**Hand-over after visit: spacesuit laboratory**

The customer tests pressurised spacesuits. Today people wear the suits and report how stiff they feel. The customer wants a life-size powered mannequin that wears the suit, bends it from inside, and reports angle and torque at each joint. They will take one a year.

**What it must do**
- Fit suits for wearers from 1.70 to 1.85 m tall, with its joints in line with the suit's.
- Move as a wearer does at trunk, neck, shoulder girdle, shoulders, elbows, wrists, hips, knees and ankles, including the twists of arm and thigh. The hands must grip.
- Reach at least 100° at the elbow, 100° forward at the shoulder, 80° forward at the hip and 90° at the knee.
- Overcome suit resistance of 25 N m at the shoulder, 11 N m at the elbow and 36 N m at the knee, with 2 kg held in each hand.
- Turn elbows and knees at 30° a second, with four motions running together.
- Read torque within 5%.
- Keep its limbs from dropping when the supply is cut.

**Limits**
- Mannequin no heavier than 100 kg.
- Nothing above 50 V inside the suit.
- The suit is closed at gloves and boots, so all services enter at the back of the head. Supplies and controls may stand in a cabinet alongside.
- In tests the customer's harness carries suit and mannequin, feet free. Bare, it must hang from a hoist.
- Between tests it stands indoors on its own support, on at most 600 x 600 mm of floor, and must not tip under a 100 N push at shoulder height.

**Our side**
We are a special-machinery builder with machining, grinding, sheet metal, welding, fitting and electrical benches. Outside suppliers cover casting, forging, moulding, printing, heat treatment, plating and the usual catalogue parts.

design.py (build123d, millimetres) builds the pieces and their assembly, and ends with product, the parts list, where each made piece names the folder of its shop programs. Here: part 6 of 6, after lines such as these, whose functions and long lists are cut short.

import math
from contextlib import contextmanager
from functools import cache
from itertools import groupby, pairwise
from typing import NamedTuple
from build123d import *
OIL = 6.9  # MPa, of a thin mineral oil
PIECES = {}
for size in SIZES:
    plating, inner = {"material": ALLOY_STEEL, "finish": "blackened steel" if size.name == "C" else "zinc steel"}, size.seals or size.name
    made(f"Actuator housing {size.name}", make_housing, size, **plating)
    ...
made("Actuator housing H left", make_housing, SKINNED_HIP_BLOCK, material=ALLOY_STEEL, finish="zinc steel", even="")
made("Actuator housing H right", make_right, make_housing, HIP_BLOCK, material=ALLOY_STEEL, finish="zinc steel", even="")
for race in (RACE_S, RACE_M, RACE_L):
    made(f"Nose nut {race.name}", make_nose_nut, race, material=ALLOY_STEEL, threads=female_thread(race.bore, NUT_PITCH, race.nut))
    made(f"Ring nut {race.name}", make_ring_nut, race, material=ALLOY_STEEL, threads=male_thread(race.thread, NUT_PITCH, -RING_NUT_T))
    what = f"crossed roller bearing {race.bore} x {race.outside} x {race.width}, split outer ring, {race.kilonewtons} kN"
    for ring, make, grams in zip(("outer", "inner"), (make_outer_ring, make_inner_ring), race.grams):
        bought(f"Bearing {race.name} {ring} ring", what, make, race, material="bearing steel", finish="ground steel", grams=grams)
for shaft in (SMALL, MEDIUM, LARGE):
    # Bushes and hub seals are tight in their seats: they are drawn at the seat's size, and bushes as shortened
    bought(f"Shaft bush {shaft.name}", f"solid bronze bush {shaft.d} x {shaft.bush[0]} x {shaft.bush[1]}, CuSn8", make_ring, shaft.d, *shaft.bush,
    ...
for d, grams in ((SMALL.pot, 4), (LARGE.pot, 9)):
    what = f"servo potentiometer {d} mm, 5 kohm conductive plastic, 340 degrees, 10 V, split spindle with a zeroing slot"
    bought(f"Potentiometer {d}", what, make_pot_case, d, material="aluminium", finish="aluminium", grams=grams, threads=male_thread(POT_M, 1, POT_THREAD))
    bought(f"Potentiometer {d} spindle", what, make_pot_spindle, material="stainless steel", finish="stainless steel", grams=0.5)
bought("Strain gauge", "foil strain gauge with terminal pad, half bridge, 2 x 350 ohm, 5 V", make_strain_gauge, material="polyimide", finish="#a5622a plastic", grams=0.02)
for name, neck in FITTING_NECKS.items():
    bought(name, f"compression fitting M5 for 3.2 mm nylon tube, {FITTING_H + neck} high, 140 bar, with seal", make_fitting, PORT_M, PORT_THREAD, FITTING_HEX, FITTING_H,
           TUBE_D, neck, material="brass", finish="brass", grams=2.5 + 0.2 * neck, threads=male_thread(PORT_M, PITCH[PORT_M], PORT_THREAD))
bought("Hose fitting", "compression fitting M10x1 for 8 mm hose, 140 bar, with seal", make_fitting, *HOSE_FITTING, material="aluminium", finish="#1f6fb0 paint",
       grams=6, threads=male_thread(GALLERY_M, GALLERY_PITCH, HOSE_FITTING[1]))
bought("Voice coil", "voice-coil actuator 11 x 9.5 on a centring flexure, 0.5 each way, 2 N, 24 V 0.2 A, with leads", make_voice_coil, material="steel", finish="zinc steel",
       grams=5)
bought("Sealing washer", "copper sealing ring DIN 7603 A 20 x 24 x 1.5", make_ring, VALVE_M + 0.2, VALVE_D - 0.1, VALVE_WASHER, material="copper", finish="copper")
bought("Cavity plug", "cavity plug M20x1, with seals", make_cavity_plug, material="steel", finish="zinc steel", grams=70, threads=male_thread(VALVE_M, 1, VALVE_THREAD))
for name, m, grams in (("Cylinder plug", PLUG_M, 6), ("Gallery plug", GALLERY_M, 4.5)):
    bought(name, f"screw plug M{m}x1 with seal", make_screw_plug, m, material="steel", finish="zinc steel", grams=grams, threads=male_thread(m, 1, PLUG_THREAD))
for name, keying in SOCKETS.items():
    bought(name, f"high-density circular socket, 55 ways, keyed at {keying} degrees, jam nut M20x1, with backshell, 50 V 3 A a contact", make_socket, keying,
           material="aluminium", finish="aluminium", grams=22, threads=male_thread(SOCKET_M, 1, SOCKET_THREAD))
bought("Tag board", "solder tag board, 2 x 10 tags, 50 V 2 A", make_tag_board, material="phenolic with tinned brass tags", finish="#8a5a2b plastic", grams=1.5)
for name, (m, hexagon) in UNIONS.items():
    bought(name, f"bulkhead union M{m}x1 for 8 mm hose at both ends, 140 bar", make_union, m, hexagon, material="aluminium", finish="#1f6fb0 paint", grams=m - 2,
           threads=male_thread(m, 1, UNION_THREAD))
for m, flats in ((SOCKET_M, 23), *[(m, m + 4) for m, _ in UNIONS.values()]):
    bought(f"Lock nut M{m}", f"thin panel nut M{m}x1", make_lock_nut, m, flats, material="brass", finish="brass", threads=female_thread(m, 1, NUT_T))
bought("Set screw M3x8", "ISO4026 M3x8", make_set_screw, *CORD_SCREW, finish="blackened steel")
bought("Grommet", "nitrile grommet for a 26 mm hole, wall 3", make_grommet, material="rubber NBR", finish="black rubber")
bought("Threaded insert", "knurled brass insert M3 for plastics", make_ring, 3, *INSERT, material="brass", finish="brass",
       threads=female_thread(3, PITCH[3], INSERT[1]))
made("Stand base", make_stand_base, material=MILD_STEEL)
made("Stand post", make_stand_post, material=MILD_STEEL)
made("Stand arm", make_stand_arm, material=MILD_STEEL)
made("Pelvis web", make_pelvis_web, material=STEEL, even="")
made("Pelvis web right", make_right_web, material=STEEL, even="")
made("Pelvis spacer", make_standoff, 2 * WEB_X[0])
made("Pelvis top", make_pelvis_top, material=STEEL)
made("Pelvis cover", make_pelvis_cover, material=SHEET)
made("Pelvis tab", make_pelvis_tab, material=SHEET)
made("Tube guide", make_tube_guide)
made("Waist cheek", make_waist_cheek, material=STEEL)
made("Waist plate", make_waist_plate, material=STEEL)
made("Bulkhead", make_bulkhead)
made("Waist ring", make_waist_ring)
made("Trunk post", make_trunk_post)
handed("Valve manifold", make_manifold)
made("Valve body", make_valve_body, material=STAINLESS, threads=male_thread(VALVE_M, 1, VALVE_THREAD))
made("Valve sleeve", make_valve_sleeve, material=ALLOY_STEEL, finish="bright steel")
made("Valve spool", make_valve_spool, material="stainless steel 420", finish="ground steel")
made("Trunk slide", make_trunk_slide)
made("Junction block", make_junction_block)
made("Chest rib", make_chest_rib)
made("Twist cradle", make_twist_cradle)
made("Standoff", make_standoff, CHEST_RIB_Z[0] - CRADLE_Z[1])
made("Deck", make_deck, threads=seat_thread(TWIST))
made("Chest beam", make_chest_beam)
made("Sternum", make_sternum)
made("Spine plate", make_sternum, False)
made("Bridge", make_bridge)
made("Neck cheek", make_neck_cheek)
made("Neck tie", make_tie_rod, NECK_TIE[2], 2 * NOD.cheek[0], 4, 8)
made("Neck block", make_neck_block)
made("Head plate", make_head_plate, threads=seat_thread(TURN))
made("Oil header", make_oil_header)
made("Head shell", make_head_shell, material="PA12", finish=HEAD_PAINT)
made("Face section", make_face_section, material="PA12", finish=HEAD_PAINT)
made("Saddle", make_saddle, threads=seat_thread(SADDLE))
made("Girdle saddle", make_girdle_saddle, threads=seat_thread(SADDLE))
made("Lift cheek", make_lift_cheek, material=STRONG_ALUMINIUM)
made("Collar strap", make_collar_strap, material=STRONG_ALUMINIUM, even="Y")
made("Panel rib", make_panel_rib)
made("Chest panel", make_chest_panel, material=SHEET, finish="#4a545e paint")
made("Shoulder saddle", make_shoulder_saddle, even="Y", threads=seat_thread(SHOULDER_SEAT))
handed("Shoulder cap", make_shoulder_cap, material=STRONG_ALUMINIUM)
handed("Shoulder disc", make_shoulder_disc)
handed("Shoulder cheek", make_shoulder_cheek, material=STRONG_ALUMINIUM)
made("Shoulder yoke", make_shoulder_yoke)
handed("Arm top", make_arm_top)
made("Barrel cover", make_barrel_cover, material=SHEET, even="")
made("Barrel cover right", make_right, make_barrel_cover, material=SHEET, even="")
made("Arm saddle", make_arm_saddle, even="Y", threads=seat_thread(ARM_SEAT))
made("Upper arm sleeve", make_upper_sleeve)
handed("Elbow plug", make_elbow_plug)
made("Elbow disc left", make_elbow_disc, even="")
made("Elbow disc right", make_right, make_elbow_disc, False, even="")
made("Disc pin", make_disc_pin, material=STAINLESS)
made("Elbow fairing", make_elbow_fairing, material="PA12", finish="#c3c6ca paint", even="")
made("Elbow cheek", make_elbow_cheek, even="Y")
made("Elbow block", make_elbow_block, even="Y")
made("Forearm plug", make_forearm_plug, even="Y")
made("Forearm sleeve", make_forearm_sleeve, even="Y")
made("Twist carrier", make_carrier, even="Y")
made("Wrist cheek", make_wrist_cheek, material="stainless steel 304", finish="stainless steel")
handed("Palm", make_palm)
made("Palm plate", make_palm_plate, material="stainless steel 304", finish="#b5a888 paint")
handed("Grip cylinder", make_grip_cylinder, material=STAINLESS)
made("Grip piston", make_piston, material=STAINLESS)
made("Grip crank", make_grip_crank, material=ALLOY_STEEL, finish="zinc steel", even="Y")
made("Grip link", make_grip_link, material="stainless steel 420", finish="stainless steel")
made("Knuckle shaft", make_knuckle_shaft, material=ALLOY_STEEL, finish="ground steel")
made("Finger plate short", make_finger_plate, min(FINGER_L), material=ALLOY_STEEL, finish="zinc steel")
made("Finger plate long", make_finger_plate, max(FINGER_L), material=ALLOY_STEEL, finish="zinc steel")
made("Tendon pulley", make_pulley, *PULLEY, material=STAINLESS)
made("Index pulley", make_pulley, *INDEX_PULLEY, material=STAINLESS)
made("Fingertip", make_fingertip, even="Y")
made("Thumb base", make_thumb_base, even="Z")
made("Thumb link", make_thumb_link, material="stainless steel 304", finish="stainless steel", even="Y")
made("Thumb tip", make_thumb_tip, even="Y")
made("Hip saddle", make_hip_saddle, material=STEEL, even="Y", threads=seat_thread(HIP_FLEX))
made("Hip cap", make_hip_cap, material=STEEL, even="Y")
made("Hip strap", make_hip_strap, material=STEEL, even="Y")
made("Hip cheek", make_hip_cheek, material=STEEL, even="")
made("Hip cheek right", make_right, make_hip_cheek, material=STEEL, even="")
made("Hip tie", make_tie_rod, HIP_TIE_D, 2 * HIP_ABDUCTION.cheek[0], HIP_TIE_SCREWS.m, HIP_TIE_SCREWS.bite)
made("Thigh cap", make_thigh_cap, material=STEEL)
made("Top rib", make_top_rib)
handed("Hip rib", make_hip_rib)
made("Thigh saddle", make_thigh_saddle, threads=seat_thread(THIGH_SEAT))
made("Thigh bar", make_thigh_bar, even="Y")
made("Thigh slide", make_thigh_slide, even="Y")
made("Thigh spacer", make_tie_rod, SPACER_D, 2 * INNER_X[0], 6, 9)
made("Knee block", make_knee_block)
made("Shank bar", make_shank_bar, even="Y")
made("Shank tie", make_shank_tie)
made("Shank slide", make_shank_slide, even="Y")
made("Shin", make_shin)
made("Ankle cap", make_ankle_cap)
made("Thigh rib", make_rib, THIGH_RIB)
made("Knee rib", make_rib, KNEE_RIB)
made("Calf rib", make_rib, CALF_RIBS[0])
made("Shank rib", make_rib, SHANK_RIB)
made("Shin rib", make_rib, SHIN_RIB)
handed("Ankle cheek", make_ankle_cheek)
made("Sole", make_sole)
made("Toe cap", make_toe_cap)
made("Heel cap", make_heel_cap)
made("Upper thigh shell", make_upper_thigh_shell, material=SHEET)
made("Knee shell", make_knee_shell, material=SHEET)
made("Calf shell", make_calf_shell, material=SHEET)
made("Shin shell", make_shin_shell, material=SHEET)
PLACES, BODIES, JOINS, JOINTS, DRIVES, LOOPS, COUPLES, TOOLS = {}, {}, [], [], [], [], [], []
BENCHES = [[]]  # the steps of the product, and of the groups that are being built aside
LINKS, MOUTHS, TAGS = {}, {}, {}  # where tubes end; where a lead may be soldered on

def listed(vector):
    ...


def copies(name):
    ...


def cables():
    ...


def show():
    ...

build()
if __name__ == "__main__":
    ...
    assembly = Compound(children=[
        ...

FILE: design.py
        *copies("Vane seal R"),  # Vane seal R
        *copies("Seal core R"),  # Seal core R
        *copies("Abutment seal R"),  # Abutment seal R
        *copies("Abutment R"),  # Abutment R
        *copies("Actuator housing H left"),  # Actuator housing H left
        *copies("Actuator housing H right"),  # Actuator housing H right
        *copies("Nose nut S"),  # Nose nut S
        *copies("Ring nut S"),  # Ring nut S
        *copies("Nose nut M"),  # Nose nut M
        *copies("Ring nut M"),  # Ring nut M
        *copies("Nose nut L"),  # Nose nut L
        *copies("Ring nut L"),  # Ring nut L
        *copies("Stand base"),  # Stand base
        *copies("Stand post"),  # Stand post
        *copies("Stand arm"),  # Stand arm
        *copies("Pelvis web"),  # Pelvis web
        *copies("Pelvis web right"),  # Pelvis web right
        *copies("Pelvis spacer"),  # Pelvis spacer
        *copies("Pelvis top"),  # Pelvis top
        *copies("Pelvis cover"),  # Pelvis cover
        *copies("Pelvis tab"),  # Pelvis tab
        *copies("Tube guide"),  # Tube guide
        *copies("Waist cheek"),  # Waist cheek
        *copies("Waist plate"),  # Waist plate
        *copies("Bulkhead"),  # Bulkhead
        *copies("Waist ring"),  # Waist ring
        *copies("Trunk post"),  # Trunk post
        *copies("Valve manifold left"),  # Valve manifold left
        *copies("Valve manifold right"),  # Valve manifold right
        *copies("Valve body"),  # Valve body
        *copies("Valve sleeve"),  # Valve sleeve
        *copies("Valve spool"),  # Valve spool
        *copies("Trunk slide"),  # Trunk slide
        *copies("Junction block"),  # Junction block
        *copies("Chest rib"),  # Chest rib
        *copies("Twist cradle"),  # Twist cradle
        *copies("Standoff"),  # Standoff
        *copies("Deck"),  # Deck
        *copies("Chest beam"),  # Chest beam
        *copies("Sternum"),  # Sternum
        *copies("Spine plate"),  # Spine plate
        *copies("Bridge"),  # Bridge
        *copies("Neck cheek"),  # Neck cheek
        *copies("Neck tie"),  # Neck tie
        *copies("Neck block"),  # Neck block
        *copies("Head plate"),  # Head plate
        *copies("Oil header"),  # Oil header
        *copies("Head shell"),  # Head shell
        *copies("Face section"),  # Face section
        *copies("Saddle"),  # Saddle
        *copies("Girdle saddle"),  # Girdle saddle
        *copies("Lift cheek"),  # Lift cheek
        *copies("Collar strap"),  # Collar strap
        *copies("Panel rib"),  # Panel rib
        *copies("Chest panel"),  # Chest panel
        *copies("Shoulder saddle"),  # Shoulder saddle
        *copies("Shoulder cap left"),  # Shoulder cap left
        *copies("Shoulder cap right"),  # Shoulder cap right
        *copies("Shoulder disc left"),  # Shoulder disc left
        *copies("Shoulder disc right"),  # Shoulder disc right
        *copies("Shoulder cheek left"),  # Shoulder cheek left
        *copies("Shoulder cheek right"),  # Shoulder cheek right
        *copies("Shoulder yoke"),  # Shoulder yoke
        *copies("Arm top left"),  # Arm top left
        *copies("Arm top right"),  # Arm top right
        *copies("Barrel cover"),  # Barrel cover
        *copies("Barrel cover right"),  # Barrel cover right
        *copies("Arm saddle"),  # Arm saddle
        *copies("Upper arm sleeve"),  # Upper arm sleeve
        *copies("Elbow plug left"),  # Elbow plug left
        *copies("Elbow plug right"),  # Elbow plug right
        *copies("Elbow disc left"),  # Elbow disc left
        *copies("Elbow disc right"),  # Elbow disc right
        *copies("Disc pin"),  # Disc pin
        *copies("Elbow fairing"),  # Elbow fairing
        *copies("Elbow cheek"),  # Elbow cheek
        *copies("Elbow block"),  # Elbow block
        *copies("Forearm plug"),  # Forearm plug
        *copies("Forearm sleeve"),  # Forearm sleeve
        *copies("Twist carrier"),  # Twist carrier
        *copies("Wrist cheek"),  # Wrist cheek
        *copies("Palm left"),  # Palm left
        *copies("Palm right"),  # Palm right
        *copies("Palm plate"),  # Palm plate
        *copies("Grip cylinder left"),  # Grip cylinder left
        *copies("Grip cylinder right"),  # Grip cylinder right
        *copies("Grip piston"),  # Grip piston
        *copies("Grip crank"),  # Grip crank
        *copies("Grip link"),  # Grip link
        *copies("Knuckle shaft"),  # Knuckle shaft
        *copies("Finger plate short"),  # Finger plate short
        *copies("Finger plate long"),  # Finger plate long
        *copies("Tendon pulley"),  # Tendon pulley
        *copies("Index pulley"),  # Index pulley
        *copies("Fingertip"),  # Fingertip
        *copies("Thumb base"),  # Thumb base
        *copies("Thumb link"),  # Thumb link
        *copies("Thumb tip"),  # Thumb tip
        *copies("Hip saddle"),  # Hip saddle
        *copies("Hip cap"),  # Hip cap
        *copies("Hip strap"),  # Hip strap
        *copies("Hip cheek"),  # Hip cheek
        *copies("Hip cheek right"),  # Hip cheek right
        *copies("Hip tie"),  # Hip tie
        *copies("Thigh cap"),  # Thigh cap
        *copies("Top rib"),  # Top rib
        *copies("Hip rib left"),  # Hip rib left
        *copies("Hip rib right"),  # Hip rib right
        *copies("Thigh saddle"),  # Thigh saddle
        *copies("Thigh bar"),  # Thigh bar
        *copies("Thigh slide"),  # Thigh slide
        *copies("Thigh spacer"),  # Thigh spacer
        *copies("Knee block"),  # Knee block
        *copies("Shank bar"),  # Shank bar
        *copies("Shank tie"),  # Shank tie
        *copies("Shank slide"),  # Shank slide
        *copies("Shin"),  # Shin
        *copies("Ankle cap"),  # Ankle cap
        *copies("Thigh rib"),  # Thigh rib
        *copies("Knee rib"),  # Knee rib
        *copies("Calf rib"),  # Calf rib
        *copies("Shank rib"),  # Shank rib
        *copies("Shin rib"),  # Shin rib
        *copies("Ankle cheek left"),  # Ankle cheek left
        *copies("Ankle cheek right"),  # Ankle cheek right
        *copies("Sole"),  # Sole
        *copies("Toe cap"),  # Toe cap
        *copies("Heel cap"),  # Heel cap
        *copies("Upper thigh shell"),  # Upper thigh shell
        *copies("Knee shell"),  # Knee shell
        *copies("Calf shell"),  # Calf shell
        *copies("Shin shell"),  # Shin shell
        *copies("Bearing S outer ring"),  # Bearing S outer ring
        *copies("Bearing S inner ring"),  # Bearing S inner ring
        *copies("Bearing M outer ring"),  # Bearing M outer ring
        *copies("Bearing M inner ring"),  # Bearing M inner ring
        *copies("Bearing L outer ring"),  # Bearing L outer ring
        *copies("Bearing L inner ring"),  # Bearing L inner ring
        *copies("Shaft bush S"),  # Shaft bush S
        *copies("Link bearing S outer ring"),  # Link bearing S outer ring
        *copies("Link bearing S inner ring"),  # Link bearing S inner ring
        *copies("Hub seal S"),  # Hub seal S
        *copies("Shaft bush M"),  # Shaft bush M
        *copies("Link bearing M outer ring"),  # Link bearing M outer ring
        *copies("Link bearing M inner ring"),  # Link bearing M inner ring
        *copies("Hub seal M"),  # Hub seal M
        *copies("Shaft bush L"),  # Shaft bush L
        *copies("Link bearing L outer ring"),  # Link bearing L outer ring
        *copies("Link bearing L inner ring"),  # Link bearing L inner ring
        *copies("Hub seal L"),  # Hub seal L
        *copies("Potentiometer 13"),  # Potentiometer 13
        *copies("Potentiometer 13 spindle"),  # Potentiometer 13 spindle
        *copies("Potentiometer 22"),  # Potentiometer 22
        *copies("Potentiometer 22 spindle"),  # Potentiometer 22 spindle
        *copies("Strain gauge"),  # Strain gauge
        *copies("Tube fitting"),  # Tube fitting
        *copies("Long tube fitting"),  # Long tube fitting
        *copies("Tall tube fitting"),  # Tall tube fitting
        *copies("Hose fitting"),  # Hose fitting
        *copies("Voice coil"),  # Voice coil
        *copies("Sealing washer"),  # Sealing washer
        *copies("Cavity plug"),  # Cavity plug
        *copies("Cylinder plug"),  # Cylinder plug
        *copies("Gallery plug"),  # Gallery plug
        *copies("Umbilical socket"),  # Umbilical socket
        *copies("Umbilical socket A"),  # Umbilical socket A
        *copies("Umbilical socket B"),  # Umbilical socket B
        *copies("Umbilical socket C"),  # Umbilical socket C
        *copies("Umbilical socket D"),  # Umbilical socket D
        *copies("Tag board"),  # Tag board
        *copies("Oil union"),  # Oil union
        *copies("Return union"),  # Return union
        *copies("Lock nut M20"),  # Lock nut M20
        *copies("Lock nut M12"),  # Lock nut M12
        *copies("Lock nut M14"),  # Lock nut M14
        *copies("Set screw M3x8"),  # Set screw M3x8
        *copies("Grommet"),  # Grommet
        *copies("Threaded insert"),  # Threaded insert
        *copies("Button screw M3x6"),  # Button screw M3x6
        *copies("Button screw M3x10"),  # Button screw M3x10
        *copies("Button screw M4x8"),  # Button screw M4x8
        *copies("Button screw M4x10"),  # Button screw M4x10
        *copies("Button screw M4x12"),  # Button screw M4x12
        *copies("Button screw M5x10"),  # Button screw M5x10
        *copies("Button screw M5x12"),  # Button screw M5x12
        *copies("Button screw M6x16"),  # Button screw M6x16
        *copies("Button screw M6x25"),  # Button screw M6x25
        *copies("Cap screw M3x10"),  # Cap screw M3x10
        *copies("Cap screw M3x14"),  # Cap screw M3x14
        *copies("Cap screw M3x16"),  # Cap screw M3x16
        *copies("Cap screw M3x22"),  # Cap screw M3x22
        *copies("Cap screw M3x35"),  # Cap screw M3x35
        *copies("Cap screw M4x14"),  # Cap screw M4x14
        *copies("Cap screw M4x18"),  # Cap screw M4x18
        *copies("Cap screw M4x22"),  # Cap screw M4x22
        *copies("Cap screw M4x25"),  # Cap screw M4x25
        *copies("Cap screw M4x30"),  # Cap screw M4x30
        *copies("Cap screw M4x40"),  # Cap screw M4x40
        *copies("Cap screw M5x12"),  # Cap screw M5x12
        *copies("Cap screw M5x16"),  # Cap screw M5x16
        *copies("Cap screw M5x18"),  # Cap screw M5x18
        *copies("Cap screw M5x20"),  # Cap screw M5x20
        *copies("Cap screw M5x30"),  # Cap screw M5x30
        *copies("Cap screw M6x18"),  # Cap screw M6x18
        *copies("Cap screw M6x20"),  # Cap screw M6x20
        *copies("Cap screw M6x30"),  # Cap screw M6x30
        *copies("Cap screw M6x45"),  # Cap screw M6x45
        *copies("Cap screw M6x55"),  # Cap screw M6x55
        *copies("Countersunk screw M3x6"),  # Countersunk screw M3x6
        *copies("Countersunk screw M4x8"),  # Countersunk screw M4x8
        *copies("Countersunk screw M4x10"),  # Countersunk screw M4x10
        *copies("Countersunk screw M4x12"),  # Countersunk screw M4x12
        *copies("Countersunk screw M4x14"),  # Countersunk screw M4x14
        *copies("Countersunk screw M4x16"),  # Countersunk screw M4x16
        *copies("Countersunk screw M4x20"),  # Countersunk screw M4x20
        *copies("Countersunk screw M4x22"),  # Countersunk screw M4x22
        *copies("Countersunk screw M5x10"),  # Countersunk screw M5x10
        *copies("Countersunk screw M5x12"),  # Countersunk screw M5x12
        *copies("Countersunk screw M5x14"),  # Countersunk screw M5x14
        *copies("Countersunk screw M5x16"),  # Countersunk screw M5x16
        *copies("Countersunk screw M5x18"),  # Countersunk screw M5x18
        *copies("Countersunk screw M5x20"),  # Countersunk screw M5x20
        *copies("Countersunk screw M5x22"),  # Countersunk screw M5x22
        *copies("Countersunk screw M6x10"),  # Countersunk screw M6x10
        *copies("Countersunk screw M6x12"),  # Countersunk screw M6x12
        *copies("Countersunk screw M6x14"),  # Countersunk screw M6x14
        *copies("Countersunk screw M6x16"),  # Countersunk screw M6x16
        *copies("Countersunk screw M6x18"),  # Countersunk screw M6x18
        *copies("Countersunk screw M6x20"),  # Countersunk screw M6x20
        *copies("Countersunk screw M8x12"),  # Countersunk screw M8x12
        *copies("Dowel 2x8"),  # Dowel 2x8
        *copies("Dowel 3x16"),  # Dowel 3x16
        *copies("Dowel 3x32"),  # Dowel 3x32
        *copies("Dowel 4x10"),  # Dowel 4x10
        *copies("Dowel 4x30"),  # Dowel 4x30
        *copies("Dowel 4x35"),  # Dowel 4x35
        *copies("Dowel 4x55"),  # Dowel 4x55
        *copies("Dowel 5x12"),  # Dowel 5x12
        *copies("Dowel 6x12"),  # Dowel 6x12
        *copies("Dowel 6x14"),  # Dowel 6x14
        *copies("Dowel 6x16"),  # Dowel 6x16
        *copies("Dowel 6x28"),  # Dowel 6x28
        *copies("Dowel 6x55"),  # Dowel 6x55
        *copies("Dowel 6x65"),  # Dowel 6x65
        *copies("Dowel 8x16"),  # Dowel 8x16
        *copies("O-ring 4.4x1"),  # O-ring 4.4x1
        *copies("O-ring 7.6x1.5"),  # O-ring 7.6x1.5
        *copies("O-ring 8x1.5"),  # O-ring 8x1.5
        *copies("O-ring 12x1"),  # O-ring 12x1
        *copies("O-ring 14x1.8"),  # O-ring 14x1.8
        *copies("O-ring 14.6x1.5"),  # O-ring 14.6x1.5
        *copies("O-ring 19x1"),  # O-ring 19x1
        *copies("O-ring 20x1.8"),  # O-ring 20x1.8
        *copies("O-ring 25x1.5"),  # O-ring 25x1.5
        *copies("O-ring 31x1.5"),  # O-ring 31x1.5
        *copies("O-ring 40x1.5"),  # O-ring 40x1.5
        *copies("O-ring 51x1.5"),  # O-ring 51x1.5
        *copies("O-ring 57x1.5"),  # O-ring 57x1.5
        *copies("O-ring 72x1.5"),  # O-ring 72x1.5
        *copies("O-ring 104x1.5"),  # O-ring 104x1.5
        *copies("Wrapped bush 4x4"),  # Wrapped bush 4x4
        *copies("Wrapped bush 6x3.5"),  # Wrapped bush 6x3.5
        *copies("Wrapped bush 6x4"),  # Wrapped bush 6x4
        *copies("Wrapped bush 8x6"),  # Wrapped bush 8x6
    ])

    inlet, outlet = MOUTHS["header 1 inlet"][0], MOUTHS["header 1 front"][0]

    product = {
        "name": "Power Driven Articulated Dummy",
        "yearly": 1,
        "pieces": {name: PIECES[name].entry for name in PLACES},
        "bodies": BODIES,
        "joins": JOINS,
        "joints": JOINTS,
        "loops": LOOPS,
        "couples": COUPLES,
        "drives": DRIVES,
        "tools": TOOLS,
        # The console is a cabinet of its own: pump with relief valve and cooler, fused low-voltage supplies, servo amplifiers and stop circuit.
        # It plugs into the back of the head by five 55-way sockets, each keyed differently; no mains reaches the dummy. Supplies and returns are commoned in the sockets' backshells.
        # Oil, 6.9 MPa, 10 L/min: unions -> headers -> a pressure and a return hose to each manifold -> 35 valves -> two tubes to each actuator.
        # 24 V, 1.4 A, by the hood's socket, 36 ways: one amplifier for each valve's voice coil, 0.2 A at full stroke and four motions at once, by a two-core lead; those of the front banks by way of the tag board.
        # The other four sockets each take the sensors of one limb and a share of the trunk's, in 34 ways at most:
        # 10 V, 70 mA: 35 potentiometers, 2 mA each, by a three-core lead to their amplifier's position input.
        # 5 V, 0.5 A: 35 bridges of 350 ohm, 14 mA each, by a four-core lead to their torque meter. It is drawn to one of the two gauges, without the jumper
        # The stop button cuts the 24 V and the pump: the valves centre and lock the oil in, so that no joint needs a brake; a limb creeps only as its valve or its actuator's seals leak.
        # A limb that is forced gives way: its amplifier opens the valve when the beam reads the peak torque.
        "cables": cables(),
        "order": BENCHES[0],
        "show": show(),
        "spec": {
            "grams": 90700 + 37400,
            "volts": 24,
            "flows": [{"of": "oil", "bar": 10 * OIL, "in": listed(inlet.at + inlet.way * 5), "out": listed(outlet.at + outlet.way * 5), "bore": 3.5}],
            "loads": [{"in": "Actuator housing B-1", "bar": 10 * OIL}, {"joint": "right knee", "newton_metres": 36}, {"joint": "right elbow", "newton_metres": 11}],
        },
    }
